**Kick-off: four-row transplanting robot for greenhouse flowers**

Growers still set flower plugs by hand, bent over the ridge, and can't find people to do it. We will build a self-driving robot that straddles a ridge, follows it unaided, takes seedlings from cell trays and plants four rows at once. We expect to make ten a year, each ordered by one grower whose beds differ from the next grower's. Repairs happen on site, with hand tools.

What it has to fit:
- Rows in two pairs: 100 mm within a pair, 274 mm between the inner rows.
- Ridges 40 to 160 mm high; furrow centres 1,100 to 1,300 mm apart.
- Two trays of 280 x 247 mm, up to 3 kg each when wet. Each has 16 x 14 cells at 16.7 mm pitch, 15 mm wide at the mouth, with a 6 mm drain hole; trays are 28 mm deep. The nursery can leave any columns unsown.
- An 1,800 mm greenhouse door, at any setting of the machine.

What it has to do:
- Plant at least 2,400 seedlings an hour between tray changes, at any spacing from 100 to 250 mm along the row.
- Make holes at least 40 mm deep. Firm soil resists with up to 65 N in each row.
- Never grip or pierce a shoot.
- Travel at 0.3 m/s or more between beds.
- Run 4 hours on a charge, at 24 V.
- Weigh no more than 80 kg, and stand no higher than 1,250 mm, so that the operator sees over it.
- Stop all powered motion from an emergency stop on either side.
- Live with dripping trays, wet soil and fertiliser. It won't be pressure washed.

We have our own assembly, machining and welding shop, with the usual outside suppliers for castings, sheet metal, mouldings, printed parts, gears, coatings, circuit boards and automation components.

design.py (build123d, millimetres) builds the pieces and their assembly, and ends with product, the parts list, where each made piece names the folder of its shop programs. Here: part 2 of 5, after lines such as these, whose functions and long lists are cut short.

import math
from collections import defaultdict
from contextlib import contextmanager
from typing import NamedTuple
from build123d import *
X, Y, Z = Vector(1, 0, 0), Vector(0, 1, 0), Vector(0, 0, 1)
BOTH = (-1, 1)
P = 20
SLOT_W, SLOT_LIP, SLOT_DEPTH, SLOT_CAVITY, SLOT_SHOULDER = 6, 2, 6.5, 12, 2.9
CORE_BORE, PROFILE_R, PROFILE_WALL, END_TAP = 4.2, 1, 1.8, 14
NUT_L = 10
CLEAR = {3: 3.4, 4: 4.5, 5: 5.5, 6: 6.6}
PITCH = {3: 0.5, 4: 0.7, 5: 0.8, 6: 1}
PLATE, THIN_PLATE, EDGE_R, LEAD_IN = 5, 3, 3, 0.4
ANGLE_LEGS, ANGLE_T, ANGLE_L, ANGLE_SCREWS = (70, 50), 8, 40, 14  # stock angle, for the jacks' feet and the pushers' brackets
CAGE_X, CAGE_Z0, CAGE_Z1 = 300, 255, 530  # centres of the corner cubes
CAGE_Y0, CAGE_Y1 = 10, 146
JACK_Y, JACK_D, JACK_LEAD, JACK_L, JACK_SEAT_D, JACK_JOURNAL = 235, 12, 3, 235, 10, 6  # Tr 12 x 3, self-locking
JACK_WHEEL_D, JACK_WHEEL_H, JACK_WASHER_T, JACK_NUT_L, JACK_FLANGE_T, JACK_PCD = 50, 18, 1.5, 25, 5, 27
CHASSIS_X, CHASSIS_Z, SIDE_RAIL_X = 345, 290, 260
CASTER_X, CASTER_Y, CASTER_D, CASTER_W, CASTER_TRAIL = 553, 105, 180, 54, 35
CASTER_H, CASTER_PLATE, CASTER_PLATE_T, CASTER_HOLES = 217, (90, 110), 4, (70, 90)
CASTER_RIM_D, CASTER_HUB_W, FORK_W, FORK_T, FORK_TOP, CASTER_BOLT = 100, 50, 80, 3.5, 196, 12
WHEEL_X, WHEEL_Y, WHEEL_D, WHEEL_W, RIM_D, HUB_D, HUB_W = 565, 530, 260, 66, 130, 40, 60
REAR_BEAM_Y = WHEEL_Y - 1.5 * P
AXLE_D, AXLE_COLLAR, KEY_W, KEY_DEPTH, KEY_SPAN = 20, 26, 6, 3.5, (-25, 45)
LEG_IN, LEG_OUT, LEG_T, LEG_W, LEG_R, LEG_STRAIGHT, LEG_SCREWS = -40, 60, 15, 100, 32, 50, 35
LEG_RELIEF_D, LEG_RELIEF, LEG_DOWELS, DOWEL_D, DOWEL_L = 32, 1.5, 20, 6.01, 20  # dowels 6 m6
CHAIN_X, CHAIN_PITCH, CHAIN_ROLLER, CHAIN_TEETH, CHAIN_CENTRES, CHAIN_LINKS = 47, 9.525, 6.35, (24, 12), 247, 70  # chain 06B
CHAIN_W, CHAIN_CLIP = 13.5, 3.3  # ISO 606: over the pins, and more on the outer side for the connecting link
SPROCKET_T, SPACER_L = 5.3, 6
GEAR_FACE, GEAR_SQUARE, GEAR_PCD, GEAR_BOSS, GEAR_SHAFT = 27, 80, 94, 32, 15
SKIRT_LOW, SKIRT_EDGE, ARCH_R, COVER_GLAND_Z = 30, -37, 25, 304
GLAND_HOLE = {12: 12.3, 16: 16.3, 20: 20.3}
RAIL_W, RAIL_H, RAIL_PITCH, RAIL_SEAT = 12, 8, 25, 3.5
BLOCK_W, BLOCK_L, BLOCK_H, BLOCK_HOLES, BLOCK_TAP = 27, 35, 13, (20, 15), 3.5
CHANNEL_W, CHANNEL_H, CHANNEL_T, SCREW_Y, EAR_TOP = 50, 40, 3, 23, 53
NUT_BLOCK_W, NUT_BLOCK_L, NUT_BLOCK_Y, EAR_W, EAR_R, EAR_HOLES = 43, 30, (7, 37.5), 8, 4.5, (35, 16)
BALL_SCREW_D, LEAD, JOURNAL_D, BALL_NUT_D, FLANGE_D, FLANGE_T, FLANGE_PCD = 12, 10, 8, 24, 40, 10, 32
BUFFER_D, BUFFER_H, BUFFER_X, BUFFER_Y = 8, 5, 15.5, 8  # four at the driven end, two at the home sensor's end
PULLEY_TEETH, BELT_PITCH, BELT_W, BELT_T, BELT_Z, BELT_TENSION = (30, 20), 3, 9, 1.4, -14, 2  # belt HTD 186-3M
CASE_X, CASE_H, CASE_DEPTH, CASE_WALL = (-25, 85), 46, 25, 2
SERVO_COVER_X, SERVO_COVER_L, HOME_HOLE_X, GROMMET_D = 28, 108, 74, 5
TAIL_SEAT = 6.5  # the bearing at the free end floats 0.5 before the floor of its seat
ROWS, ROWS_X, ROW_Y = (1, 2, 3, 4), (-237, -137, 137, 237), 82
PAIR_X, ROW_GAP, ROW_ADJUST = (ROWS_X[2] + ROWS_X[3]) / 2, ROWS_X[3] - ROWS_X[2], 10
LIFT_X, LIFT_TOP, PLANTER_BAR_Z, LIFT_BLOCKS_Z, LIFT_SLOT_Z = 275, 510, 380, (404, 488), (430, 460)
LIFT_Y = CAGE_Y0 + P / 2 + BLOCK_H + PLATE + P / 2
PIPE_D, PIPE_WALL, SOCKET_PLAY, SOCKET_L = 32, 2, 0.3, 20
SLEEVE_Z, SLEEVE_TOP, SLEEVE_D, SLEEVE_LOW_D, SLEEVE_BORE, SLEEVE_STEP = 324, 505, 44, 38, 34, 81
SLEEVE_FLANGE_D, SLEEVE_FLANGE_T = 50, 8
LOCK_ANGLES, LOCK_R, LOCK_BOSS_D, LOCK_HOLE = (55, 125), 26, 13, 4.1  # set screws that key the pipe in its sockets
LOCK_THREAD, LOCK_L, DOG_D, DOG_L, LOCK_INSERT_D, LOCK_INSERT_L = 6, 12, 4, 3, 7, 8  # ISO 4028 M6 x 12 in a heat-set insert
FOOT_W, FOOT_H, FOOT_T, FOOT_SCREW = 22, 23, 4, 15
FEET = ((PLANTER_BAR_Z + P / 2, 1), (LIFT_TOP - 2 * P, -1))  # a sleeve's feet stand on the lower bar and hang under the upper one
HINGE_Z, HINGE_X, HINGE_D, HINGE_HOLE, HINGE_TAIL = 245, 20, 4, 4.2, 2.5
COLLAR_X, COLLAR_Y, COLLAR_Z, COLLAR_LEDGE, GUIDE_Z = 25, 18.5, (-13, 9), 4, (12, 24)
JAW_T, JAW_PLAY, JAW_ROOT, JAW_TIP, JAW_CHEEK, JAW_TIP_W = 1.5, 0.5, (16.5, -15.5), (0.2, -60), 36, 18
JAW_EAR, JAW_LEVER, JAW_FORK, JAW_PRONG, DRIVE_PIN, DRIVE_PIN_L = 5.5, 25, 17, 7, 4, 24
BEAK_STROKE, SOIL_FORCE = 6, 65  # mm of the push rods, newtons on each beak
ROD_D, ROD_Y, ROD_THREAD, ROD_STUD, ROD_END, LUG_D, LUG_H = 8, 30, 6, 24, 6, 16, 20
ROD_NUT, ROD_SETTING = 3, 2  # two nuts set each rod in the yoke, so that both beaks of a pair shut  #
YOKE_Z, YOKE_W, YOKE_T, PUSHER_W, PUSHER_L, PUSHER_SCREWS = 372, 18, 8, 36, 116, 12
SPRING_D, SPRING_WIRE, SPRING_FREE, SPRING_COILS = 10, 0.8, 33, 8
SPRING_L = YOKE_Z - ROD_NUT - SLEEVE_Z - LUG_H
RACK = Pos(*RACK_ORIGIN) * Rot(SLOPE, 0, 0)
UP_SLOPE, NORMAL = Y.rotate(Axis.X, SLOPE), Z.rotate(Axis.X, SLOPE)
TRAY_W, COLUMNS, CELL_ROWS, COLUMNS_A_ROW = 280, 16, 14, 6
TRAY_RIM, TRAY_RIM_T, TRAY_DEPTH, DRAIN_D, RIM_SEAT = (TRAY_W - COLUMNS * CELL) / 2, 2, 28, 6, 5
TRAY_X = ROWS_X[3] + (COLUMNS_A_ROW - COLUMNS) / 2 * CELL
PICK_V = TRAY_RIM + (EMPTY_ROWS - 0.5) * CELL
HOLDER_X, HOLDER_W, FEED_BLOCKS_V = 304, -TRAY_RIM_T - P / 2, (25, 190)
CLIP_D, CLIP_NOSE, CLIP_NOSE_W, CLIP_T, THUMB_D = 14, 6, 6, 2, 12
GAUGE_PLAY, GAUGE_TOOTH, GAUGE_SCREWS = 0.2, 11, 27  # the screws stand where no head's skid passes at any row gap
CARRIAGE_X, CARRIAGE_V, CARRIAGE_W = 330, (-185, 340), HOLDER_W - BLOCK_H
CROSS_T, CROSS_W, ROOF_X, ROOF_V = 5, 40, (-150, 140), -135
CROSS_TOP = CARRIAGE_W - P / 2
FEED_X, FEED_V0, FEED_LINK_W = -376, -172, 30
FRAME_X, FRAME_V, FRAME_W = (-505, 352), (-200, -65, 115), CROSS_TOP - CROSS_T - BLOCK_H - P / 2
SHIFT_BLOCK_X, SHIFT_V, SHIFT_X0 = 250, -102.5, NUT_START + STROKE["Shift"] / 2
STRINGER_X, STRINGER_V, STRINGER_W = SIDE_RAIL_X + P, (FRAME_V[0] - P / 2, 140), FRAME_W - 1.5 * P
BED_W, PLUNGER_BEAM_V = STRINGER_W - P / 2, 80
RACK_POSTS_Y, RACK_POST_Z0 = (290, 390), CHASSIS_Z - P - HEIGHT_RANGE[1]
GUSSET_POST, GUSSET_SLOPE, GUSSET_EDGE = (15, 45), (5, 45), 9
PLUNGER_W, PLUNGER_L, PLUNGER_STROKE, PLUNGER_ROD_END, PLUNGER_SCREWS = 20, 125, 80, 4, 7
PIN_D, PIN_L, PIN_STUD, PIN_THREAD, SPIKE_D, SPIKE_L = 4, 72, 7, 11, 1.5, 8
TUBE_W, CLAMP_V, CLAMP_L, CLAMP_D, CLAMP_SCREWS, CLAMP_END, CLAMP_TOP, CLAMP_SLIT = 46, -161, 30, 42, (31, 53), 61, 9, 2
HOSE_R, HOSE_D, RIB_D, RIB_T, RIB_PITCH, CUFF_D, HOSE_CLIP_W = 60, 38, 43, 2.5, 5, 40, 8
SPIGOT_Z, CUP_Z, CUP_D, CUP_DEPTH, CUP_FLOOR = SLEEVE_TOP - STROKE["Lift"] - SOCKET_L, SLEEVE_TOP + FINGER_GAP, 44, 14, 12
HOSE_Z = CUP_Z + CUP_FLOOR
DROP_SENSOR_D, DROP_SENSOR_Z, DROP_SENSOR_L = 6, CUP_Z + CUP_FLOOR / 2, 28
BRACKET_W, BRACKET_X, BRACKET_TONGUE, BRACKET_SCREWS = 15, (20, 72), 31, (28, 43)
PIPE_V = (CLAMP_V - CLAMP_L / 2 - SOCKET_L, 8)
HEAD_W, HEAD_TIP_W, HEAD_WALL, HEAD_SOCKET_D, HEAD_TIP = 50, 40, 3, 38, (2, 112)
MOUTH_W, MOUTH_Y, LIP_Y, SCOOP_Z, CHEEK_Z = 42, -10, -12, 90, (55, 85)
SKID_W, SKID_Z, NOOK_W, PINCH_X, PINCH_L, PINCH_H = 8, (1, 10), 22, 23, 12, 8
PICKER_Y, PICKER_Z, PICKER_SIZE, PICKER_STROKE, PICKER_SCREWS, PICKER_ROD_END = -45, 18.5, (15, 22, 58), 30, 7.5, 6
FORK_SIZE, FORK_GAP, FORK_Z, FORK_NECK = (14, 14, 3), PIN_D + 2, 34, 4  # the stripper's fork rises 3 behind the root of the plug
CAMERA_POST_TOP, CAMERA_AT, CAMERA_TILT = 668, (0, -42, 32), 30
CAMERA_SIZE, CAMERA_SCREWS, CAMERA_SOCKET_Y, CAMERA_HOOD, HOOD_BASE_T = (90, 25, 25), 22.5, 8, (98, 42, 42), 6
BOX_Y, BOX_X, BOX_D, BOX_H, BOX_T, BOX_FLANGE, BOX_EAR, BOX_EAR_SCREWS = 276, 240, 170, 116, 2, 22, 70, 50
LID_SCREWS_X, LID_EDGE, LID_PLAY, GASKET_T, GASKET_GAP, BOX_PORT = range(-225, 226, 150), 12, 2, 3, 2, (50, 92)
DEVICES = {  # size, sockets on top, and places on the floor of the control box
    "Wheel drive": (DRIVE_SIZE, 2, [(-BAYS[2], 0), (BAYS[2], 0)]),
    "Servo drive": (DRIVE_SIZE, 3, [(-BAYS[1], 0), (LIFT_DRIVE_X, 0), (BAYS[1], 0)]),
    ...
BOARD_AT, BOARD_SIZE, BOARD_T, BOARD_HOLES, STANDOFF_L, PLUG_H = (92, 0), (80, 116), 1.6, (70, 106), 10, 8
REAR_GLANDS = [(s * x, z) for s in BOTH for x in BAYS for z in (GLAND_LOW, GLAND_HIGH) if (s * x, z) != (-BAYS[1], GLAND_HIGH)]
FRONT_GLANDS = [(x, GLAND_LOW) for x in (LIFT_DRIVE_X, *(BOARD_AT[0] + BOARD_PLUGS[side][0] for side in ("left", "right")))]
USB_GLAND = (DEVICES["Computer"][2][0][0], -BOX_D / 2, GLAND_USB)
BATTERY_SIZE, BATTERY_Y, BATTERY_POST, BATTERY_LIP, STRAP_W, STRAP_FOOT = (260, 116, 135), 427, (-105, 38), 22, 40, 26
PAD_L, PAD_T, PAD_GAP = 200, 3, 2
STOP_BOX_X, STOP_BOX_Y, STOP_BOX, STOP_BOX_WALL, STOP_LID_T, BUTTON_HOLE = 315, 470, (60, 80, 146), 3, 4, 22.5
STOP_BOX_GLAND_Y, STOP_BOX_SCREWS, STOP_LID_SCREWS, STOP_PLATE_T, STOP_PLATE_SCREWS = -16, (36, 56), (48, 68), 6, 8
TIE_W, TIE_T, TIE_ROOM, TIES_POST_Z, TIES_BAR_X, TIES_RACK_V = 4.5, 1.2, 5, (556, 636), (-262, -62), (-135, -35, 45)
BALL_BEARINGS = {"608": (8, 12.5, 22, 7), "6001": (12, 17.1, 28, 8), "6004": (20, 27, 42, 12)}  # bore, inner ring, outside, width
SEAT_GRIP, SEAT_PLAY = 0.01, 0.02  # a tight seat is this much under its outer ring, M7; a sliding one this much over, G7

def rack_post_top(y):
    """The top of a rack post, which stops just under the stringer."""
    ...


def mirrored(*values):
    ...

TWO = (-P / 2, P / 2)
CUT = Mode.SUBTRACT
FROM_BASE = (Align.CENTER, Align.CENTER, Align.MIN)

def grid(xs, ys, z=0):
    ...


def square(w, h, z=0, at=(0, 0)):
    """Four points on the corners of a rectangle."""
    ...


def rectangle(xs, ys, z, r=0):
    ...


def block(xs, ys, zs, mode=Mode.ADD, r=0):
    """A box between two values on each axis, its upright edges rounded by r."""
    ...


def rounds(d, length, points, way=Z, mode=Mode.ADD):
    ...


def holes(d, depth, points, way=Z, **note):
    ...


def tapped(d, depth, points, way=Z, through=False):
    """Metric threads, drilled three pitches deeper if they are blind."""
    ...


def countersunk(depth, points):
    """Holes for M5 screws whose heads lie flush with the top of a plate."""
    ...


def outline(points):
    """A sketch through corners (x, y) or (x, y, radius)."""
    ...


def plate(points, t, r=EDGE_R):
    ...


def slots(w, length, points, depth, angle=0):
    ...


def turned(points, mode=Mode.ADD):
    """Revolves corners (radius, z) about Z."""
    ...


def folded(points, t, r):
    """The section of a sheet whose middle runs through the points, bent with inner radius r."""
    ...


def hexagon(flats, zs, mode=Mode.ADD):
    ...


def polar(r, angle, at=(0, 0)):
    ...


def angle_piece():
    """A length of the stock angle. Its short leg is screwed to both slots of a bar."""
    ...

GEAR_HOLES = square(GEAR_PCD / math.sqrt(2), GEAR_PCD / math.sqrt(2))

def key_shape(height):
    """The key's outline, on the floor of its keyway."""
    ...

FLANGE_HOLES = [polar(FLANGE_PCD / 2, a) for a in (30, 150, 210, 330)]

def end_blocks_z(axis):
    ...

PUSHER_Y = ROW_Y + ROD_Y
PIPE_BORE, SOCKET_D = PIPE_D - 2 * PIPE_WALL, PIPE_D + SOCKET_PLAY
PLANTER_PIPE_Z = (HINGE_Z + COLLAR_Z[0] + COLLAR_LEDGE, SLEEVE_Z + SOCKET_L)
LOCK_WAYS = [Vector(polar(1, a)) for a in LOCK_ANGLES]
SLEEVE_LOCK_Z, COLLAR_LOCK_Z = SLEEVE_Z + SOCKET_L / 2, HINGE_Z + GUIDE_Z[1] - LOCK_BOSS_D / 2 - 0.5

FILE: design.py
def make_pusher_bracket():
    with BuildPart() as part:
        angle_piece()
        holes(CLEAR[4], ANGLE_T, [(PUSHER_Y - LIFT_Y - P / 2, 0, ANGLE_L / 2 + z) for z in mirrored(PUSHER_SCREWS)], Y)
    return part.part


def make_yoke():
    with BuildPart() as part:
        block(mirrored(ROW_GAP / 2 + ROW_ADJUST + 1.5 * YOKE_T), mirrored(YOKE_W / 2), (0, YOKE_T), r=EDGE_R)
        slots(CLEAR[ROD_THREAD], 2 * ROW_ADJUST, grid(mirrored(ROW_GAP / 2), [0]), YOKE_T)
        holes(CLEAR[5], YOKE_T, [(0, 0, 0)])
    return part.part


def lock_bosses(z):
    """On a socket, before it is bored: bosses for the set screws whose dog points pass through the pipe's wall."""
    for way in LOCK_WAYS:
        rounds(LOCK_BOSS_D, LOCK_R, [Z * z], way)
    for way in LOCK_WAYS:
        holes(LOCK_INSERT_D, LOCK_L - DOG_L, [way * LOCK_R + Z * z], -way)  # heat-set inserts M6
        holes(CLEAR[DOG_D], LOCK_R - PIPE_BORE / 2, [way * LOCK_R + Z * z], -way)


def make_sleeve():
    top, bar, face = SLEEVE_TOP - SLEEVE_Z, PLANTER_BAR_Z - SLEEVE_Z, LIFT_Y + P / 2 - ROW_Y
    flange, cone = FEET[1][0] - SLEEVE_Z, SPIGOT_Z - SLEEVE_Z - 3
    with BuildPart() as part:
        turned([(0, 0), (SLEEVE_LOW_D / 2 - 1, 0), (SLEEVE_LOW_D / 2, 1), (SLEEVE_LOW_D / 2, bar + 8), (SLEEVE_D / 2, SLEEVE_STEP), (SLEEVE_D / 2, top), (0, top)])
        rounds(SLEEVE_FLANGE_D, SLEEVE_FLANGE_T, [(0, 0, flange)], -Z)
        block(mirrored(SLEEVE_FLANGE_D), (face - P, face), (0, top), CUT)
        for z, up in FEET:
            block(mirrored(FOOT_W / 2), (face, 0), (z - SLEEVE_Z - up * P, z - SLEEVE_Z + up * FOOT_H))
        block(mirrored(FOOT_W / 2), (face - 1.8, face), [bar + z for z in mirrored(SLOT_W / 2 - 0.2)])  # key in the bar's slot
        block(mirrored(LUG_D / 2), (0, ROD_Y + LUG_D / 2), (0, LUG_H), r=LUG_D / 2 - 1)
        lock_bosses(SLEEVE_LOCK_Z - SLEEVE_Z)
        turned([(0, 0), (SOCKET_D / 2 + 0.6, 0), (SOCKET_D / 2, 0.6), (SOCKET_D / 2, SOCKET_L), (PIPE_BORE / 2, SOCKET_L), (PIPE_BORE / 2, cone - 15),
                (SLEEVE_BORE / 2, cone), (SLEEVE_BORE / 2, top - 2), (SLEEVE_BORE / 2 + 2, top), (0, top)], CUT)
        holes(ROD_D + 0.5, LUG_H, [(0, ROD_Y, 0)])
        holes(6, -face, [(0, face, z - SLEEVE_Z + up * FOOT_SCREW) for z, up in FEET], Y)  # heat-set inserts M5
    return part.part


def make_sleeve_foot():
    with BuildPart() as part:
        extrude(Plane.YZ * outline([(0, 0), (0, FOOT_H), (-FOOT_T, FOOT_H), (-P, FOOT_T), (-P, 0)]), FOOT_W / 2, both=True)
        block(mirrored(FOOT_W / 2 - 3), (-P, -FOOT_T), (FOOT_T, FOOT_H), CUT)
        holes(CLEAR[5], FOOT_T, [(0, -P / 2, 0)])
        block(mirrored(CLEAR[5] / 2), (-FOOT_T, 0), [FOOT_SCREW + z for z in mirrored(CLEAR[5] / 2 + 0.8)], CUT)  # slot for the play between the bars
    return part.part


def pipe(length, locks=()):
    with BuildPart() as part:
        rounds(PIPE_D, length, [(0, 0, 0)])
        rounds(PIPE_BORE, length, [(0, 0, 0)], mode=CUT)
        for way in LOCK_WAYS if locks else ():
            holes(LOCK_HOLE, PIPE_WALL + 1, [way * PIPE_D / 2 + Z * z for z in locks], -way)
    return part.part


def make_planter_pipe():
    return pipe(PLANTER_PIPE_Z[1] - PLANTER_PIPE_Z[0], [z - PLANTER_PIPE_Z[0] for z in (COLLAR_LOCK_Z, SLEEVE_LOCK_Z)])


def make_drop_pipe():
    return pipe(PIPE_V[1] - PIPE_V[0])


JAW_INSIDE = {-1: COLLAR_Y + JAW_PLAY, 1: COLLAR_Y + 2 * JAW_PLAY + JAW_T}  # half the width between the cheeks


def make_beak_collar():
    low, high = COLLAR_Z[0], GUIDE_Z[1]
    with BuildPart() as part:
        block(mirrored(COLLAR_X), mirrored(COLLAR_Y), COLLAR_Z, r=2)
        boss = JAW_INSIDE[1] - JAW_PLAY
        rounds(8.6, 2 * boss, [(HINGE_X, -boss, 0)], Y)
        rounds(2 * COLLAR_Y - 0.4, high, [(0, 0, 0)])
        block(mirrored(LUG_D / 2), (0, ROD_Y + LUG_D / 2), GUIDE_Z, r=LUG_D / 2 - 1)  # keeps the push rod's pin in the forks
        lock_bosses(COLLAR_LOCK_Z - HINGE_Z)
        holes(ROD_D + 0.5, high - GUIDE_Z[0], [(0, ROD_Y, GUIDE_Z[0])])
        block(mirrored(DRIVE_PIN / 2 + 0.4), (0, COLLAR_Y), mirrored((BEAK_STROKE + DRIVE_PIN) / 2 + ROD_SETTING), CUT)  # the pin's end runs here, so the rod can't turn
        turned([(0, low), (PIPE_BORE / 2, low), (PIPE_BORE / 2, low + COLLAR_LEDGE), (SOCKET_D / 2, low + COLLAR_LEDGE), (SOCKET_D / 2, high - 0.6), (SOCKET_D / 2 + 0.6, high), (0, high)], CUT)
        holes(HINGE_HOLE + 0.1, 2 * boss, grid(mirrored(HINGE_X), [-boss]), Y)
    return part.part


def jaw(s):
    """The jaw on side s of the pipe: a back that slopes to the tip, two cheeks with the hinge eyes, and a forked lever on the rear one."""
    root, tip = Vector(s * JAW_ROOT[0], JAW_ROOT[1]), Vector(s * JAW_TIP[0], JAW_TIP[1])
    down = (tip - root).normalized()
    inward, half, hinge = Z.cross(down) * -s, JAW_INSIDE[s], Vector(s * HINGE_X, 0)
    lever = Vector(-s * HINGE_X, BEAK_STROKE / 2).normalized()
    above = Z.cross(lever) * -s
    top, foot = root + inward * JAW_T, root + down * JAW_CHEEK + inward * JAW_T
    toe = foot + inward * (abs(foot.X) - JAW_TIP[0]) / abs(inward.X)
    eye = [hinge + Vector(s * JAW_EAR, -JAW_EAR), hinge + Vector(s * JAW_EAR, JAW_EAR)]
    start = [(*tuple(p)[:2], r) for p, r in ((toe, 0), (foot, 0), (top, 0), (top + inward * 2, 0), (eye[0], 3), (eye[1], 4))]
    on_lever = lambda a, b, r=0: (*tuple(hinge + lever * a + above * b)[:2], r)
    prong, fork = JAW_PRONG, DRIVE_PIN / 2 + 0.1
    plain = start + [(s * JAW_TIP[0], JAW_EAR, 3)]
    forked = start + [on_lever(JAW_LEVER, prong, 1), on_lever(JAW_LEVER, fork, 1), on_lever(JAW_FORK, fork, 1), on_lever(JAW_FORK, -fork, 1),
                      on_lever(JAW_LEVER, -fork, 1), on_lever(JAW_LEVER, -prong, 1), (s * JAW_TIP[0], -prong + 0.5)]
    on_back = Plane((root.X, 0, root.Y), x_dir=Y, z_dir=(down.X, 0, down.Y))
    rise = on_back.y_dir.dot(Vector(inward.X, 0, inward.Y))
    middle = half + JAW_T / 2
    with BuildPart() as part:
        extrude(on_back * folded([(-middle, rise * 5), (-middle, -rise * JAW_T / 2), (middle, -rise * JAW_T / 2), (middle, rise * 5)], JAW_T, JAW_T), JAW_CHEEK, dir=on_back.z_dir)
        with Locations(on_back.location * Pos(0, rise * (JAW_T + 5), 0)):
            Box(4 * half, 10, 4 * JAW_CHEEK, mode=CUT)
        flat = Plane(on_back.origin, x_dir=Y, z_dir=on_back.y_dir * -rise)
        way, length = flat.y_dir.dot(on_back.z_dir), (tip - root).length
        blade = [(half - JAW_T, JAW_CHEEK), (half - JAW_T, JAW_CHEEK + 2), (JAW_TIP_W / 2, length)]
        extrude(flat * outline([(x, way * y) for x, y in blade + [(-x, y) for x, y in blade[::-1]]]), JAW_T, dir=flat.z_dir)
        extrude(Plane.XZ.offset(half) * outline(plain), JAW_T, dir=-Y)
        extrude(Plane.XZ.offset(-half) * outline(forked), JAW_T, dir=Y)
        for side in BOTH:
            holes(HINGE_HOLE, JAW_T, [(hinge.X, side * half, 0)], Y * side)
    return part.part


def make_inner_jaw():
    return jaw(-1)


def make_outer_jaw():
    return jaw(1)


HINGE_HALF = {s: JAW_INSIDE[s] + JAW_T + 0.25 for s in BOTH}  # from the middle of a pin to its grooves
CLIP_GROOVE = (3.2, 0.7)  # for a clip DIN 6799 3.2


def hinge_pin(s):
    r, c, (root, wide) = HINGE_D / 2, LEAD_IN, CLIP_GROOVE
    z, end = HINGE_HALF[s], HINGE_HALF[s] + HINGE_TAIL
    half = [(r, z), (root / 2, z), (root / 2, z + wide), (r, z + wide), (r, end - c), (r - c, end), (0, end)]
    with BuildPart() as part:
        turned(half + [(a, -b) for a, b in half[::-1]])
    return part.part


def make_inner_hinge_pin():
    return hinge_pin(-1)


def make_outer_hinge_pin():
    return hinge_pin(1)


ROD_Z = HINGE_Z + BEAK_STROKE / 2 - ROD_END
ROD_L = YOKE_Z - ROD_NUT - ROD_SETTING - 2 * PITCH[ROD_THREAD] - ROD_Z


def stud_profile(d, length, thread, stud):
    """A rod with a threaded stud on its top, and a relief under the thread."""
    c, root, relief = LEAD_IN, thread / 2 - 0.7 * PITCH[thread], 2 * PITCH[thread]
    return [(0, 0), (d / 2 - c, 0), (d / 2, c), (d / 2, length), (root, length), (root, length + relief), (thread / 2, length + relief), (thread / 2, length + stud - c), (thread / 2 - c, length + stud), (0, length + stud)]


def make_push_rod():
    with BuildPart() as part:
        turned(stud_profile(ROD_D, ROD_L, ROD_THREAD, ROD_STUD))
        holes(DRIVE_PIN, ROD_D, [(0, -ROD_D / 2, ROD_END)], Y, ream=True)
    return part.part


def make_beak_spring():
    with BuildPart() as part:
        rounds(SPRING_D, SPRING_L, [(0, 0, 0)])
        rounds(SPRING_D - 2 * SPRING_WIRE, SPRING_L, [(0, 0, 0)], mode=CUT)
    return part.part


# ---------------------------------------------------------------- made pieces: tubes and heads


def make_spigot():
    """Hangs on the hose and follows the sleeve, in which it slides."""
    r, cup, floor = PIPE_D / 2, CUP_Z - SPIGOT_Z, HOSE_Z - SPIGOT_Z
    top, socket = floor + CUP_DEPTH, HOSE_D / 2 + 0.1
    with BuildPart() as part:
        turned([(PIPE_BORE / 2, 0), (r - 0.8, 0), (r, 2), (r, cup), (CUP_D / 2, cup, 1), (CUP_D / 2, top), (socket + 0.6, top), (socket, top - 0.6), (socket, floor), (r + 0.3, floor), (PIPE_BORE / 2, cup - CUP_FLOOR)])
        holes(DROP_SENSOR_D + 0.3, CUP_D / 2, [(0, 0, DROP_SENSOR_Z - SPIGOT_Z)], X)
    return part.part


def make_tube_clamp():
    base = BRACKET_W - TUBE_W
    with BuildPart() as part:
        rounds(CLAMP_D, CLAMP_L, [(0, -CLAMP_L / 2, 0)], Y)
        block((PIPE_D / 2 - 4, CLAMP_END), mirrored(CLAMP_L / 2), (-7, CLAMP_TOP), r=3)
        block((CLAMP_SCREWS[0] - 9, CLAMP_END), mirrored(10), (base, -7), r=8)
        holes(PIPE_D, CLAMP_L, [(0, -CLAMP_L / 2, 0)], Y)
        block((0, CLAMP_END), mirrored(CLAMP_L), mirrored(CLAMP_SLIT / 2), CUT)
        holes(CLEAR[4], CLAMP_TOP - base, grid(CLAMP_SCREWS, [0], base))
    return part.part


def make_tube_bracket():
    t, face = PLATE, CAGE_Y1 - P / 2
    origin = Vector(0, face, CAGE_Z1)
    on_slope = lambda v, w, x=0: (RACK * Pos(x, v, w)).position - origin
    top = on_slope(CLAMP_V + CLAMP_L / 2, BRACKET_W - t / 2)
    knee = top - UP_SLOPE * ((top.Y + t / 2) / UP_SLOPE.Y)
    with BuildPart() as part:
        extrude(Plane.YZ.offset(BRACKET_X[0]) * folded([(-t / 2, -P / 2), (knee.Y, knee.Z), (top.Y, top.Z)], t, t), BRACKET_X[1] - BRACKET_X[0], dir=X)
        x = BRACKET_X[0] + BRACKET_TONGUE
        extrude(Plane.XZ * outline([(x, -P), (x + 2 * P, -P), (x + 2 * P, P / 2 + 3), (x, P / 2 + 3, 2)]), 2 * t, both=True, mode=CUT)
        holes(CLEAR[5], t, grid(BRACKET_SCREWS, [0]), -Y)
        tapped(4, t, [on_slope(CLAMP_V, BRACKET_W, x) for x in CLAMP_SCREWS], -NORMAL, through=True)
    return part.part


PIPE_END = PIPE_V[1] - PICK_V
PINCH_SCREW = Vector(PINCH_X, PIPE_END - SOCKET_L + PINCH_L / 2, TUBE_W)
PICKER_HOLES = grid(mirrored(PICKER_SCREWS), [PICKER_Y], PICKER_Z)


def head_section(y, w, z0, z1, r):
    return Plane.XZ.offset(-y) * outline([(-w / 2, z0, r), (w / 2, z0, r), (w / 2, z1, r), (-w / 2, z1, r)])


def make_head():
    """The funnel on the drop pipe, open to the tray and up the slope, so that nothing stands in the way of a shoot. The plug rides over its mouth on the plunger's spike.
    Its top comes to lie on the lip, its root sinks with the stripper, and it goes down the pipe root first while the scoop gathers the leaves."""
    t, r, (tip_y, tip_z) = HEAD_WALL, HEAD_SOCKET_D / 2, HEAD_TIP
    back, lip, low = TUBE_W - PIPE_BORE / 2, TUBE_W + PIPE_BORE / 2, TUBE_W - r
    with BuildPart() as part:
        loft([head_section(PIPE_END, 2 * r, low, TUBE_W + r, r - 0.5), head_section(MOUTH_Y - t - 1, HEAD_W, low, SCOOP_Z, 8), head_section(tip_y, HEAD_TIP_W, low, tip_z, 8)], ruled=True)
        rounds(2 * r, SOCKET_L, [(0, PIPE_END, TUBE_W)], -Y)
        block((PIPE_D / 2, PINCH_X + 5), [PINCH_SCREW.Y + y for y in mirrored(PINCH_L / 2)], [TUBE_W + z for z in mirrored(PINCH_H)], r=2)
        block(mirrored(NOOK_W / 2 + t), (PICKER_Y, MOUTH_Y), (SKID_Z[1], back))  # carries the picker and the skid
        loft([rectangle(mirrored(SKID_W / 2 - g), (PICKER_Y + 2 * g, MOUTH_Y - 2 * g), z) for g, z in ((1.5, SKID_Z[0]), (0, SKID_Z[0] + 1.5), (0, SKID_Z[1]))], ruled=True)  # backs the tray against the plunger
        loft([head_section(PIPE_END, PIPE_BORE, back, lip, PIPE_BORE / 2 - 0.5), head_section(LIP_Y, MOUTH_W, back, lip, 5), head_section(MOUTH_Y, MOUTH_W, back, SCOOP_Z, 5),
              head_section(tip_y, HEAD_TIP_W - 2 * t, back, tip_z - t - 1, 5)], ruled=True, mode=CUT)
        extrude(Plane.YZ * outline([(MOUTH_Y, 0), (MOUTH_Y, CHEEK_Z[0], 10), (tip_y, CHEEK_Z[1]), (tip_y + 1, CHEEK_Z[1]), (tip_y + 1, 0)]), HEAD_W, both=True, mode=CUT)
        block(mirrored(NOOK_W / 2), (PICKER_Y + t, MOUTH_Y), (SKID_Z[1] + t, low), CUT)
        block(mirrored(HEAD_W / 2), (PICKER_Y + t, PICKER_Y + t + 10), (SKID_Z[1] + t, low - t), CUT)  # lets soil and water out
        block(mirrored(FORK_NECK / 2 + 0.5), (PIPE_END, MOUTH_Y), (low - 1, back + 1), CUT)
        holes(PIPE_D, SOCKET_L, [(0, PIPE_END, TUBE_W)], -Y)
        block((0, HEAD_W), (PIPE_END - SOCKET_L, PIPE_END - 2), [TUBE_W + z for z in mirrored(CLAMP_SLIT / 2)], CUT)
        holes(CLEAR[4], 2 * PINCH_H, [PINCH_SCREW - Z * PINCH_H])
        holes(5, 6, [PINCH_SCREW - Z * PINCH_H])  # heat-set insert M4
        holes(7, t, [(0, PICKER_Y, PICKER_Z)], Y)
        holes(CLEAR[3], t, PICKER_HOLES, Y)
    return part.part


def make_stripper():
    """Rises round the plunger's pin once the plant has passed, and holds the plug by its root end while the spike draws out."""
    (w, length, t), gap = FORK_SIZE, FORK_GAP / 2
    half = [(FORK_NECK / 2, 0), (w / 2, 4), (w / 2, length, 0.8), (gap + 1.5, length), (gap, length - 3), (gap, length - 5 - gap, gap - 0.5)]
    with BuildPart() as part:
        extrude(Pos(0, 0, FORK_Z) * outline(half + [(-p[0], *p[1:]) for p in half[::-1]]), t, dir=Z)
        block(mirrored(FORK_NECK / 2), (0, t + 1), (PICKER_Z, FORK_Z))
        rounds(9, t + 1, [(0, 0, PICKER_Z)], Y)
        holes(CLEAR[3], t + 1, [(0, 0, PICKER_Z)], Y)
    return part.part


# ---------------------------------------------------------------- made pieces: rack


def gusset_holes():
    """Two holes for the post and two for the stringer's upper slot, from the middle of the post's top."""
    y = RACK_POSTS_Y[0]
    origin = Vector(0, y, rack_post_top(y))
    slot = (RACK * Pos(0, 0, STRINGER_W + P / 2)).position - origin
    nearest = slot - UP_SLOPE * (slot + Y * P / 2).dot(UP_SLOPE)
    return [Vector(0, 0, -z) for z in GUSSET_POST], [nearest + UP_SLOPE * t for t in GUSSET_SLOPE]


def make_gusset():
    post, slope = gusset_holes()
    corners = [(p.Y, p.Z) for p in (post[1], post[0], slope[1], slope[0])]
    with BuildPart() as part:
        with BuildSketch():
            Polygon(*corners, align=None)
            offset(amount=GUSSET_EDGE)
        extrude(amount=PLATE)
        holes(CLEAR[5], PLATE, [(*c, 0) for c in corners])
    return part.part


def cross_plate(v, tab):
    """A cross member of the carriage: it lies on two shift blocks, and carries the side bars and the feed slider. The lower one also roofs the shift slider against the trays' drip."""
    a, b, h = FEED_X - CHANNEL_W / 2, CARRIAGE_X + P / 2, CROSS_W / 2
    (left, right), eave = ROOF_X, ROOF_V - v
    with BuildPart() as part:
        plate([(a, -h)] + [(left, -h), (left, eave), (right, eave), (right, -h)] * tab + [(b, -h), (b, h), (a, h)], CROSS_T)
        holes(CLEAR[3], CROSS_T, [p for x in mirrored(SHIFT_BLOCK_X) for p in square(*BLOCK_HOLES[::-1], 0, (x, 0))])
        holes(CLEAR[5], CROSS_T, grid(mirrored(CARRIAGE_X), TWO))
        tapped(5, CROSS_T, grid([FEED_X + x for x in TWO], [0]), through=True)
        if tab:
            holes(CLEAR[4], CROSS_T, square(*EAR_HOLES[::-1], 0, (0, SHIFT_V - v)))
    return part.part


def make_lower_cross_plate():
    return cross_plate(FRAME_V[1], True)


def make_upper_cross_plate():
    return cross_plate(FRAME_V[2], False)


def make_feed_block_plate():
    with BuildPart() as part:
        block((HOLDER_X - CARRIAGE_X - 9, 15), mirrored(12.5), (0, THIN_PLATE), r=2)
        holes(CLEAR[3], THIN_PLATE, square(*BLOCK_HOLES))
        holes(CLEAR[5], THIN_PLATE, grid([HOLDER_X - CARRIAGE_X], mirrored(6)))
    return part.part


def make_feed_link():
    t, reach = THIN_PLATE, -HOLDER_X - FEED_X
    web, low = CHANNEL_W / 2 + 6, HOLDER_W + P / 2 - CROSS_TOP - EAR_TOP
    with BuildPart() as part:
        extrude(Plane.XZ * folded([(-CHANNEL_W / 2, t / 2), (web, t / 2), (web, low + t / 2), (reach + 9, low + t / 2)], t, t), FEED_LINK_W / 2, both=True)
        holes(CLEAR[4], t, square(*EAR_HOLES))
        holes(CLEAR[5], t, grid([reach], mirrored(7), low))
    return part.part


CLIP_V = RIM_SEAT - P / 2
CLIPS_X = [s * TRAY_X + k * (TRAY_W / 2 - CLIP_V) for s in BOTH for k in BOTH]


def make_tray_gauge():
    """Screwed to a long bar of the holder and set once: its two notches place the trays, whose drain holes the plungers must meet."""
    end, near, far = HOLDER_X + P / 2, TRAY_X - TRAY_W / 2 - GAUGE_PLAY, TRAY_X + TRAY_W / 2 + GAUGE_PLAY
    half = [(end, CLIP_V - P / 2, 2), (end, GAUGE_TOOTH, 2), (far, GAUGE_TOOTH, 3), (far, -GAUGE_PLAY), (near, -GAUGE_PLAY), (near, GAUGE_TOOTH, 3)]
    with BuildPart() as part:
        extrude(outline(half + [(-p[0], *p[1:]) for p in half[::-1]]), TRAY_RIM_T, dir=Z)
        holes(CLEAR[5], TRAY_RIM_T, grid(CLIPS_X + mirrored(GAUGE_SCREWS), [CLIP_V]))
    return part.part


def make_tray_clip():
    """A turn button over a corner of a tray."""
    with BuildPart() as part:
        with BuildSketch():
            Circle(CLIP_D / 2)
            SlotCenterPoint((CLIP_NOSE / 2, CLIP_NOSE / 2), (CLIP_NOSE, CLIP_NOSE), CLIP_NOSE_W)
        extrude(amount=CLIP_T)
        holes(CLEAR[5], CLIP_T, [(0, 0, 0)])
    return part.part


PLUNGER_HOLES = [(s * PLUNGER_SCREWS, s * PLUNGER_SCREWS, 0) for s in BOTH]


def make_plunger_plate():
    with BuildPart() as part:
        block(mirrored(17), (-13, PLUNGER_BEAM_V - PICK_V + P / 2), (0, THIN_PLATE), r=EDGE_R)
        holes(9, THIN_PLATE, [(0, 0, 0)])
        holes(CLEAR[3], THIN_PLATE, PLUNGER_HOLES)
        holes(CLEAR[5], THIN_PLATE, grid(mirrored(8), [PLUNGER_BEAM_V - PICK_V]))
    return part.part


PIN_END = SPIKE_L + PIN_L + PIN_STUD


def pin_profile():
    r, spike = PIN_D / 2, SPIKE_D / 2
    return [(0, 0), (0.2, 0), (spike, 2), (spike, SPIKE_L), (r, SPIKE_L), (r, PIN_END - LEAD_IN), (r - LEAD_IN, PIN_END), (0, PIN_END)]


def make_plunger_pin():
    """Its shoulder pushes the plug out, and its spike carries it over the gap to the head."""
    with BuildPart() as part:
        turned(pin_profile())
    return part.part


CAMERA = Pos(*CAMERA_AT) * Rot(CAMERA_TILT, 0, 0)  # from the middle of the post's top; it looks along -Y


def make_camera_hood():
    w, d, h = CAMERA_HOOD
    with BuildPart() as part:
        block(mirrored(P + 2), (CAMERA_AT[1] + 4, P / 2 + 2), (0, HOOD_BASE_T), r=3)
        block(mirrored(P + 2), (CAMERA_AT[1] + 4, -P / 2 - 4), (0, CAMERA_AT[2] - 6), r=3)
        front = Plane(CAMERA * Plane.XZ.location)
        extrude(front * outline([(-w / 2, -h / 2, 12), (w / 2, -h / 2, 12), (w / 2, h / 2, 5), (-w / 2, h / 2, 5)]), d / 2, both=True)
        extrude(front.offset(3 - d / 2) * outline([(x, y, 4) for x, y in ((3 - w / 2, -13), (w / 2 - 3, -13), (w / 2 - 3, h / 2 - 3), (3 - w / 2, h / 2 - 3))]), d, dir=front.z_dir, mode=CUT)
        holes(CLEAR[3], 3, [(CAMERA * Pos(x, d / 2, 0)).position for x in mirrored(CAMERA_SCREWS)], front.z_dir)
        holes(15, 4, [(CAMERA * Pos(-w / 2, CAMERA_SOCKET_Y, 0)).position], X)  # passes a USB-C plug, 12.35 x 6.5
        holes(CLEAR[5], HOOD_BASE_T, grid(TWO, [0]))
    return part.part


# ---------------------------------------------------------------- made pieces: controls

DEVICE_HOLES = {name: grid([0], mirrored(size[1] / 2 - 8)) for name, (size, _, _) in DEVICES.items()}
LID_HOLES = grid(LID_SCREWS_X, mirrored(BOX_D / 2 - 14), BOX_H)
RAIL_TOP_X = SIDE_RAIL_X + P / 2 - 1

def make_control_box():
    t, y = BOX_T, (BOX_D - BOX_T) / 2
    side = [(y - BOX_FLANGE, BOX_H - t / 2), (y, BOX_H - t / 2), (y, t / 2)]
    with BuildPart() as part:
        extrude(Plane.YZ * folded(side + [(-a, b) for a, b in side[::-1]], t, t), BOX_X, both=True)
        block(mirrored(RAIL_TOP_X), mirrored(BOX_EAR), (0, t), r=EDGE_R)
        holes(CLEAR[5], t, grid(mirrored(SIDE_RAIL_X), mirrored(BOX_EAR_SCREWS)))
        holes(CLEAR[4], t, [(x, y + p[1], 0) for name, (_, _, places) in DEVICES.items() for x, y in places for p in DEVICE_HOLES[name]])
        holes(4.2, t, square(*BOARD_HOLES, 0, BOARD_AT))  # clinch standoffs M3
        holes(5.4, t, LID_HOLES, -Z)  # clinch nuts M4
        holes(GLAND_HOLE[16], t, [(x, BOX_D / 2, z) for x, z in REAR_GLANDS], -Y)
        holes(GLAND_HOLE[16], t, [(x, -BOX_D / 2, z) for x, z in FRONT_GLANDS], Y)
        holes(GLAND_HOLE[20], t, [USB_GLAND], Y)
    return part.part


def make_box_end():
    """Welded all round into an end of the control box, and flush with its flanges."""
    t, y, mouth = BOX_T, BOX_D / 2 - BOX_T, (BOX_D - BOX_T) / 2 - BOX_FLANGE
    half = [(y, t, t), (y, BOX_H - t, t), (mouth, BOX_H - t), (mouth, BOX_H)]
    with BuildPart() as part:
        extrude(outline(half + [(-p[0], *p[1:]) for p in half[::-1]]), PLATE, dir=Z)
        holes(GLAND_HOLE[12], PLATE, [(*BOX_PORT, 0)])  # for the antenna or the vent
    return part.part


def make_lid_gasket():
    with BuildPart() as part:
        block(mirrored(BOX_X), mirrored(BOX_D / 2 - 2 * BOX_T), (0, GASKET_T), r=EDGE_R)
        block(mirrored(BOX_X - PLATE - 3), mirrored(BOX_D / 2 - BOX_FLANGE), (0, GASKET_T), CUT, r=EDGE_R)
        holes(CLEAR[4], GASKET_T, [(x, y, 0) for x, y, _ in LID_HOLES])
    return part.part


def make_control_lid():
    """Its four edges hang down outside the gasket, and shed the water."""
    t, x, y = BOX_T, BOX_X + LID_PLAY + BOX_T / 2, BOX_D / 2 + LID_PLAY + BOX_T / 2
    with BuildPart() as part:
        for plane, a, b in ((Plane.XZ, x, y), (Plane.YZ, y, x)):
            extrude(plane * folded([(-a, -LID_EDGE), (-a, t / 2), (a, t / 2), (a, -LID_EDGE)], t, t), b - 2.5 * t, both=True)
        holes(CLEAR[4], t, [(a, b, 0) for a, b, _ in LID_HOLES])
    return part.part


def make_picker_board():
    with BuildPart() as part:
        block(mirrored(BOARD_SIZE[0] / 2), mirrored(BOARD_SIZE[1] / 2), (0, BOARD_T))
        holes(3.2, BOARD_T, square(*BOARD_HOLES))
    return part.part


STRAP_HOLES = grid(mirrored(BATTERY_SIZE[0] / 2 + STRAP_FOOT - 8), TWO)
BATTERY_TRAY_HOLES = grid(mirrored(SIDE_RAIL_X), mirrored(18))


def make_battery_tray():
    t = BOX_T
    y = BATTERY_SIZE[1] / 2 + 1.5 * t
    with BuildPart() as part:
        extrude(Plane.YZ * folded([(-y, BATTERY_LIP), (-y, t / 2), (y, t / 2), (y, BATTERY_LIP)], t, t), RAIL_TOP_X, both=True)
        holes(CLEAR[5], t, BATTERY_TRAY_HOLES)
        holes(5.4, t, STRAP_HOLES)  # clinch nuts M4
    return part.part


def make_battery_strap():
    t = BOX_T
    x, top = BATTERY_SIZE[0] / 2 + t, BATTERY_SIZE[2] + PAD_GAP + t / 2
    side = [(x - t + STRAP_FOOT, t / 2), (x, t / 2), (x, top)]
    with BuildPart() as part:
        extrude(Plane.XZ * folded(side + [(-a, b) for a, b in side[::-1]], t, t), STRAP_W / 2, both=True)
        holes(CLEAR[4], t, STRAP_HOLES)
    return part.part


STOP_PLATE_HOLES = grid(mirrored(STOP_PLATE_SCREWS), [REAR_BEAM_Y - STOP_BOX_Y], STOP_PLATE_T)


def make_stop_plate():
    """Carries a blow on the stop button into the rear beam."""
    with BuildPart() as part:
        block(mirrored(STOP_BOX[0] / 2), mirrored(STOP_BOX[1] / 2), (0, STOP_PLATE_T), r=4)
        countersunk(STOP_PLATE_T, STOP_PLATE_HOLES)
        tapped(4, STOP_PLATE_T, square(*STOP_BOX_SCREWS, STOP_PLATE_T), -Z, through=True)
    return part.part


# ---------------------------------------------------------------- bought pieces: fasteners and bearings

O = [(0, 0, 0)]
KEY_SIZE = {3: 2.5, 4: 3, 5: 4, 6: 5}


def shank(d, length):
    c = min(0.12 * d, 0.6)
    return [(0, -length), (d / 2 - c, -length), (d / 2, c - length), (d / 2, 0)]


def make_cap_screw(d, length):
    r = {3: 5.5, 4: 7, 5: 8.5, 6: 10}[d] / 2
    with BuildPart() as part:
        turned(shank(d, length) + [(r, 0), (r, 0.9 * d), (r - 0.08 * d, d), (0, d)])
        hexagon(KEY_SIZE[d], (0.45 * d, d), CUT)
    return part.part


def make_button_screw(d, length):
    r, h = 0.95 * d, 0.55 * d
    with BuildPart() as part:
        turned(shank(d, length) + [(r, 0), (r, 0.15 * h), (0.9 * r, 0.4 * h), (0.4 * r, h), (0, h)])
        hexagon(0.6 * d, (0.4 * h, h), CUT)
    return part.part


def make_countersunk_screw(d, length):
    with BuildPart() as part:
        turned(shank(d, length)[:3] + [(d / 2, -0.62 * d), (1.12 * d, 0), (0, 0)])
        hexagon(0.6 * d, (-0.44 * d, 0), CUT)
    return part.part


def make_set_screw(d, length):
    with BuildPart() as part:
        turned(shank(d, length) + [(0, 0)])
        hexagon(d / 2, (-0.39 * length, 0), CUT)
    return part.part


def make_dog_point_screw():
    with BuildPart() as part:
        turned(shank(LOCK_THREAD, LOCK_L - DOG_L) + [(0, 0)])
        rounds(DOG_D, LOCK_L, O, -Z)
        hexagon(LOCK_THREAD / 2, (-3.5, 0), CUT)
    return part.part


def make_thumb_screw():
    r = THUMB_D / 2
    with BuildPart() as part:
        turned(shank(5, 10) + [(r, 0), (r, 3.5), (r - 0.5, 4), (0, 4)])
        rounds(1.4, 4, [(*polar(r + 0.2, a), 0) for a in range(0, 360, 30)], mode=CUT)
    return part.part


def make_caster_bolt():
    with BuildPart() as part:
        turned(shank(CASTER_BOLT, 95) + [(0, 0)])
        hexagon(18, (0, 7.5))
    return part.part


def make_nut(d, flats, height, collar=0):
    with BuildPart() as part:
        hexagon(flats, (0, height))
        if collar:
            turned([(0, height), (0.47 * flats, height), (0.4 * flats, collar), (0, collar)])
        rounds(d, max(height, collar), O, mode=CUT)
    return part.part


def make_ring(outside, bore, z0, z1):
    with BuildPart() as part:
        turned([(bore / 2, z0), (outside / 2, z0), (outside / 2, z1), (bore / 2, z1)])
    return part.part


def make_clinch_nut():
    with BuildPart() as part:
        turned([(2, -0.9), (2.7, -0.9), (2.7, 0), (3.95, 0), (3.95, 2), (2, 2)])
    return part.part


def make_e_clip():
    with BuildPart() as part:
        rounds(7, 0.6, O)
        rounds(3.2, 0.6, O, mode=CUT)
        block((0, 4), mirrored(1.35), (0, 0.6), CUT)
    return part.part


def make_drive_pin():
    with BuildPart() as part:
        r = DRIVE_PIN / 2
        turned([(0, 0), (r - LEAD_IN, 0), (r, LEAD_IN), (r, DRIVE_PIN_L - LEAD_IN), (r - LEAD_IN, DRIVE_PIN_L), (0, DRIVE_PIN_L)])
    return part.part


def make_dowel():
    with BuildPart() as part:
        turned(shank(DOWEL_D, DOWEL_L) + [(0, 0)])
        tapped(4, 6, O, -Z)  # for the puller
    return part.part


def make_grommet():
    r, bore = GROMMET_D / 2, 1
    with BuildPart() as part:
        turned([(bore, 1), (r + 1.2, 1), (r + 1.2, 0), (r, 0), (r, -CASE_WALL), (r + 0.8, -CASE_WALL), (r, -CASE_WALL - 1.5), (bore, -CASE_WALL - 1.5)])
    return part.part


def make_buffer():
    with BuildPart() as part:
        rounds(BUFFER_D, BUFFER_H, O, -Z)
    return part.part


GLAND_TOP, GLAND_THREAD = {16: 25, 20: 28}, 8


def make_gland(d, insert=0):
    """The split one closes round a lead that has its plug on, and grips it in an insert of that bore."""
    (flats, nut), top = {16: (19, 21.3), 20: (24, 26)}[d], GLAND_TOP[d]
    with BuildPart() as part:
        turned([(0, -GLAND_THREAD), (d / 2, -GLAND_THREAD), (d / 2, 0), (0.4 * flats, 0), (0.4 * flats, 5.5), (nut / 2, 5.5), (nut / 2, top - 6), (0.4 * flats, top), (0, top)])
        hexagon(flats, (0, 3.5))
        rounds(d - 5, top + GLAND_THREAD - 10 * bool(insert), [(0, 0, -GLAND_THREAD)], mode=CUT)
        if insert:
            rounds(insert, top, O, mode=CUT)
    return part.part


def make_bearing_inner(size):
    bore, ring, _, width = BALL_BEARINGS[size]
    return make_ring(ring, bore, 0, width)


def make_bearing_outer(size):
    _, ring, outside, width = BALL_BEARINGS[size]
    return make_ring(outside, ring + 0.6, 0, width)


def make_slot_nut(d, span=0, count=1):
    """With a span: a long nut with several threads, for the clamps that slide."""
    side = [(2.85, -0.6), (2.85, -SLOT_LIP), (5.7, -SLOT_LIP), (5.7, -2.8), (3.2, -5.3)]
    with BuildPart() as part:
        extrude(Plane.YZ * outline(side + [(-y, z) for y, z in side[::-1]]), (NUT_L + span) / 2, both=True)
        tapped(d, 4.7, grid([span * (k / max(count - 1, 1) - 0.5) for k in range(count)], [0], -0.6), -Z, through=True)
    return part.part


def make_slot_slider():
    """Its neck stands as high as the slot's lips, so its screws hold it to the side rail and the post stays free to slide."""
    side = [(2.85, 0), (2.85, -SLOT_LIP - 0.15), (5.4, -SLOT_LIP - 0.15), (5.4, -3.2), (3.2, -5.4)]
    with BuildPart() as part:
        extrude(Plane.YZ * outline(side + [(-y, z) for y, z in side[::-1]]), (NUT_L + P) / 2, both=True)
        tapped(5, 5.4, grid(TWO, [0]), -Z, through=True)
    return part.part


def make_corner_cube():
    h, floor = P / 2, 6
    with BuildPart() as part:
        block(mirrored(h), mirrored(h), mirrored(h))
        for way in (X, Y, Z):
            with Locations(Plane(way * -floor, z_dir=way)):
                Cylinder(5.8, h + floor, align=FROM_BASE, mode=CUT)
                Cone(2.5, 5.6, 3.1, align=(Align.CENTER, Align.CENTER, Align.MAX), mode=CUT)
            rounds(CLEAR[5], h, O, -way, CUT)
    return part.part


def make_post_cap():
    with BuildPart() as part:
        block(mirrored(P / 2), mirrored(P / 2), (0, 3), r=PROFILE_R)
        rounds(CORE_BORE + 0.04, 6, O, -Z)
    return part.part


def make_cable_tie(w, room=TIE_ROOM):
    """Round a bar w wide, with room for a cable on its +Y side."""
    def loop(g):
        top = room / 2 + 0.5 + g / 2
        return outline([(-w / 2 - g, -P / 2 - g, 1 + g), (w / 2 + g, -P / 2 - g, 1 + g), (w / 2 + g, P / 2 + g, 1 + g), (top, P / 2 + room + g), (-top, P / 2 + room + g), (-w / 2 - g, P / 2 + g, 1 + g)])
    with BuildPart() as part:
        extrude(loop(TIE_T), TIE_W / 2, both=True)
        extrude(loop(0), TIE_W / 2, both=True, mode=CUT)
    return part.part


# ---------------------------------------------------------------- bought pieces: wheels and their drives


def tyre(d, w, rim):
    crown, bead = d / 2 - w / 2, 0.36 * w
    with BuildPart() as part:
        with BuildSketch(Plane.XZ):
            with Locations((crown - 8, 0)):
                SlotCenterToCenter(16, w)
            with Locations(*[polar(w / 2, a, (crown, 0)) for a in (-36, -12, 12, 36)]):
                Circle(1.3, mode=CUT)
            Rectangle(rim, 2 * w, mode=CUT)
            with Locations((0, bead + w / 2), (0, -bead - w / 2)):
                Rectangle(rim + 10, w, mode=CUT)
        revolve(axis=Axis.Z)
    return part.part


def rim_body(rim, w, hub, hub_w):
    r, bead = rim / 2, 0.36 * w
    side = [(hub / 2, hub_w / 2), (hub / 2, 6), (hub / 2 + 6, 2), (r - 12, 2), (r - 3, 10), (r - 2, bead + 2), (r + 5, bead + 2), (r + 5, bead), (r, bead)]
    turned([(0, hub_w / 2)] + side + [(a, -z) for a, z in side[::-1]] + [(0, -hub_w / 2)])
    rounds(9, 14, [(*polar((hub / 2 + r - 6) / 2, a), -7) for a in range(45, 360, 90)])


def keyed_bore(d, key, zs):
    rounds(d + 0.04, zs[1] - zs[0], [(0, 0, zs[0])], mode=CUT)
    block((0, d / 2 + key / 2 - 0.2), mirrored(key / 2 + 0.01), zs, CUT)


def make_drive_tyre():
    return tyre(WHEEL_D, WHEEL_W, RIM_D)


def make_drive_rim():
    with BuildPart() as part:
        rim_body(RIM_D, WHEEL_W, HUB_D, HUB_W)
        keyed_bore(AXLE_D, KEY_W, mirrored(HUB_W / 2))
    return part.part


def make_axle_key():
    with BuildPart() as part:
        extrude(**key_shape(KEY_W))
    return part.part


def chain_radius(teeth):
    return teeth * CHAIN_PITCH / (2 * math.pi)


def sprocket_disc(teeth):
    r = chain_radius(teeth)
    rounds(2 * r + 4.5, SPROCKET_T, [(0, 0, -SPROCKET_T / 2)])
    for out, d in ((0, CHAIN_ROLLER + 0.04), (2.2, CHAIN_ROLLER + 2)):
        rounds(d, SPROCKET_T, [(*polar(r + out, 360 * k / teeth), -SPROCKET_T / 2) for k in range(teeth)], mode=CUT)


def make_wheel_sprocket():
    zs = (HUB_W / 2 - CHAIN_X, LEG_OUT - SPACER_L - CHAIN_X)
    with BuildPart() as part:
        sprocket_disc(CHAIN_TEETH[0])
        rounds(HUB_D, zs[1] - zs[0], [(0, 0, zs[0])])
        keyed_bore(AXLE_D, KEY_W, zs)
    return part.part


SPROCKET_SCREW = (-GEAR_SHAFT / 2, 0, 11)


def make_motor_sprocket():
    with BuildPart() as part:
        sprocket_disc(CHAIN_TEETH[1])
        rounds(27, 16, O)
        keyed_bore(GEAR_SHAFT, 5, (-SPROCKET_T / 2, 16))
        tapped(5, 7, [(-13.5, 0, SPROCKET_SCREW[2])], X, through=True)
    return part.part


def make_chain():
    """Round the wheel's sprocket at the origin and the motor's on +X."""
    big, small = map(chain_radius, CHAIN_TEETH)
    lean = math.asin((big - small) / CHAIN_CENTRES)
    wrap, run = big * (math.pi / 2 + lean), CHAIN_CENTRES * math.cos(lean)
    half = wrap + run + small * (math.pi / 2 - lean)
    pins = []
    for k in range(CHAIN_LINKS // 2 + 1):
        s = k * half / (CHAIN_LINKS // 2)
        if s <= wrap + run:
            at = Vector(polar(big, 180 - math.degrees(min(s, wrap) / big))) + Vector(math.cos(lean), -math.sin(lean)) * max(s - wrap, 0)
        else:
            at = Vector(polar(small, math.degrees((half - s) / small), (CHAIN_CENTRES, 0)))
        pins.append(at)
    pins += [Vector(p.X, -p.Y) for p in pins[-2:0:-1]]
    with BuildPart() as part:
        for first, inside in ((0, 2.9), (1, 4.3)):
            with BuildSketch(mode=Mode.PRIVATE) as plates:
                for a, b in list(zip(pins, pins[1:] + pins[:1]))[first::2]:
                    SlotCenterPoint((a + b) / 2, b, 8)
            for z in (inside, -inside - 1.2):
                extrude(Pos(0, 0, z) * plates.sketch, 1.2, dir=Z)
        rounds(CHAIN_ROLLER, 11, [p - Z * 5.5 for p in pins])
        rounds(3.3, CHAIN_W, [p - Z * CHAIN_W / 2 for p in pins])
        rounds(3.3, CHAIN_W / 2 + CHAIN_CLIP, pins[11:13])  # connecting link
    return part.part


GEAR_SOCKET = (0, COVER_GLAND_Z - CHAIN_CENTRES, -82)


def make_gearmotor():
    with BuildPart() as part:
        block(mirrored(GEAR_SQUARE / 2), mirrored(GEAR_SQUARE / 2), (-46, 0), r=4)  # gearhead
        turned([(0, 3), (GEAR_BOSS / 2, 3), (GEAR_BOSS / 2, -46), (38, -46), (38, -84), (31, -84), (31, -106), (25, -106), (25, -120), (0, -120)])  # motor, brake, encoder
        block(mirrored(16), (30, GEAR_SOCKET[1] + 10), (GEAR_SOCKET[2] + 6, -50), r=2)
        rounds(14, 6, [GEAR_SOCKET])
        turned([(0, 3), (GEAR_SHAFT / 2 + 0.05, 3), (GEAR_SHAFT / 2 + 0.05, -8), (20.05, -8), (20.05, -24), (0, -24)], CUT)
        tapped(6, 12, GEAR_HOLES, -Z)
    return part.part


def make_gearmotor_shaft():
    with BuildPart() as part:
        turned([(0, 36), (GEAR_SHAFT / 2 - 0.5, 36), (GEAR_SHAFT / 2, 35.5), (GEAR_SHAFT / 2, -8.05), (20, -8.05), (20, -23.95), (0, -23.95)])
        block((0, GEAR_SHAFT / 2 + 2), mirrored(2.5), (12, 34))
    return part.part


def make_caster_plate():
    under = CASTER_H - CASTER_PLATE_T
    with BuildPart() as part:
        block(mirrored(CASTER_PLATE[0] / 2), mirrored(CASTER_PLATE[1] / 2), (under, CASTER_H), r=8)
        turned([(0, under), (36, under), (38, under - 5), (36, under - 10), (8, under - 10), (8, FORK_TOP - FORK_T - 0.05), (15, FORK_TOP - FORK_T - 0.05), (15, FORK_TOP - 8), (0, FORK_TOP - 8)])
        holes(CLEAR[5], CASTER_PLATE_T, square(*CASTER_HOLES, under))
    return part.part


def make_caster_fork():
    axle, x, t = CASTER_D / 2, FORK_W / 2, FORK_T
    with BuildPart() as part:
        extrude(Plane.XZ * folded([(t / 2 - x, 0), (t / 2 - x, FORK_TOP - t / 2), (x - t / 2, FORK_TOP - t / 2), (x - t / 2, 0)], t, 20), FORK_W, both=True)
        side = [(-38, FORK_TOP), (-38, FORK_TOP - 18, 10), (-8, axle + 66, 40), (CASTER_TRAIL - 12, axle - 16, 10), (CASTER_TRAIL + 15, axle - 16, 10), (CASTER_TRAIL + 20, axle + 60, 60), (40, FORK_TOP)]
        extrude(Plane.YZ * outline(side), FORK_W, both=True, mode=Mode.INTERSECT)
        turned([(0, FORK_TOP - 1), (38, FORK_TOP - 1), (42, FORK_TOP + 2), (42, CASTER_H - CASTER_PLATE_T - 10.05), (0, CASTER_H - CASTER_PLATE_T - 10.05)])
        rounds(16.1, 20, [(0, 0, FORK_TOP - 10)], mode=CUT)
        holes(CASTER_BOLT + 0.3, FORK_W, [(-x, CASTER_TRAIL, axle)], X)
    return part.part


def make_caster_tyre():
    return tyre(CASTER_D, CASTER_W, CASTER_RIM_D)


def make_caster_rim():
    _, _, seat, width = BALL_BEARINGS["6001"]
    with BuildPart() as part:
        rim_body(CASTER_RIM_D, CASTER_W, seat + 6, CASTER_HUB_W)
        rounds(seat - 4, CASTER_HUB_W, [(0, 0, -CASTER_HUB_W / 2)], mode=CUT)
        rounds(seat - SEAT_GRIP, width, [(0, 0, -CASTER_HUB_W / 2), (0, 0, CASTER_HUB_W / 2 - width)], mode=CUT)
    return part.part


# ---------------------------------------------------------------- bought pieces: guides, screws, motors and actuators


def rail_holes(length):
    count = int((length - 15) // RAIL_PITCH) + 1
    return [(length - (count - 1) * RAIL_PITCH) / 2 + k * RAIL_PITCH for k in range(count)]


def rail_section(play):
    side = [(RAIL_W / 2, 0), (RAIL_W / 2, 4.5), (RAIL_W / 2 - 1, 5.5), (RAIL_W / 2, 6.5), (RAIL_W / 2, RAIL_H + play)]
    return outline([(x + play, y) for x, y in side] + [(-x - play, y) for x, y in side[::-1]])


def make_rail(length):
    with BuildPart() as part:
        extrude(rail_section(0), length, dir=Z)
        holes(3.5, RAIL_H, [(0, 0, z) for z in rail_holes(length)], Y)
        holes(6, RAIL_H, [(0, RAIL_SEAT, z) for z in rail_holes(length)], Y)
    return part.part


def make_rail_block():
    with BuildPart() as part:
        block(mirrored(BLOCK_W / 2), (3, BLOCK_H), mirrored(11))
        block(mirrored(BLOCK_W / 2 - 0.4), (3, BLOCK_H - 0.4), mirrored(BLOCK_L / 2), r=1)  # end seals
        extrude(rail_section(0.04), BLOCK_L, both=True, mode=CUT)
        tapped(3, BLOCK_TAP, [(x, BLOCK_H, z) for x, z, _ in square(*BLOCK_HOLES)], -Y)
    return part.part


SCREW_NOSE = (-27, BELT_Z - BELT_W / 2 - 0.5)  # the thread for the lock nut
PULLEY_END = BELT_Z - BELT_W / 2 - 1.5
SHAFT_FLAT = JOURNAL_D / 2 - 0.5


def make_ball_screw(axis):
    width, tail = BALL_BEARINGS["608"][3], end_blocks_z(axis)[1] + TAIL_SEAT
    r, j = BALL_SCREW_D / 2, JOURNAL_D / 2
    with BuildPart() as part:
        turned([(0, SCREW_NOSE[0]), (j, SCREW_NOSE[0]), (j, 2 * width), (r, 2 * width), (r, tail), (j, tail), (j, tail + width + 1), (0, tail + width + 1)])
        block(mirrored(j), (SHAFT_FLAT, j), [BELT_Z + z for z in mirrored(3.5)], CUT)
    return part.part


def make_ball_nut():
    with BuildPart() as part:
        rounds(FLANGE_D, FLANGE_T, O)
        block(mirrored(FLANGE_D), mirrored(15), (0, FLANGE_T), Mode.INTERSECT)
        rounds(BALL_NUT_D, 26, O, -Z)
        rounds(BALL_SCREW_D + 0.08, 36, [(0, 0, -26)], mode=CUT)
        holes(CLEAR[4], FLANGE_T, [(x, y, 0) for x, y in FLANGE_HOLES])
    return part.part


JACK_SEAT_Z = -JACK_WASHER_T - JACK_WHEEL_H  # from the underside of the rack link
JACK_FLAT, JACK_THREAD = JACK_SEAT_D / 2 - 0.5, (P + 1, P + 11)


def make_jack_screw():
    r, seat, j = JACK_D / 2, JACK_SEAT_D / 2, JACK_JOURNAL / 2
    with BuildPart() as part:
        turned([(0, -JACK_L), (r - 1, -JACK_L), (r, 1 - JACK_L), (r, JACK_SEAT_Z), (seat, JACK_SEAT_Z), (seat, -JACK_WASHER_T), (j, -JACK_WASHER_T), (j, JACK_THREAD[1]), (0, JACK_THREAD[1])])
        block((JACK_FLAT, seat), mirrored(seat), (JACK_SEAT_Z + 1, JACK_SEAT_Z + 8), CUT)
    return part.part


def make_jack_nut():
    with BuildPart() as part:
        rounds(JACK_PCD + 9, JACK_FLANGE_T, O)
        rounds(JACK_D + 6, JACK_NUT_L, O)
        holes(JACK_D + 0.08, JACK_NUT_L, O)
        holes(CLEAR[4], JACK_FLANGE_T, grid([0], mirrored(JACK_PCD / 2)))
    return part.part
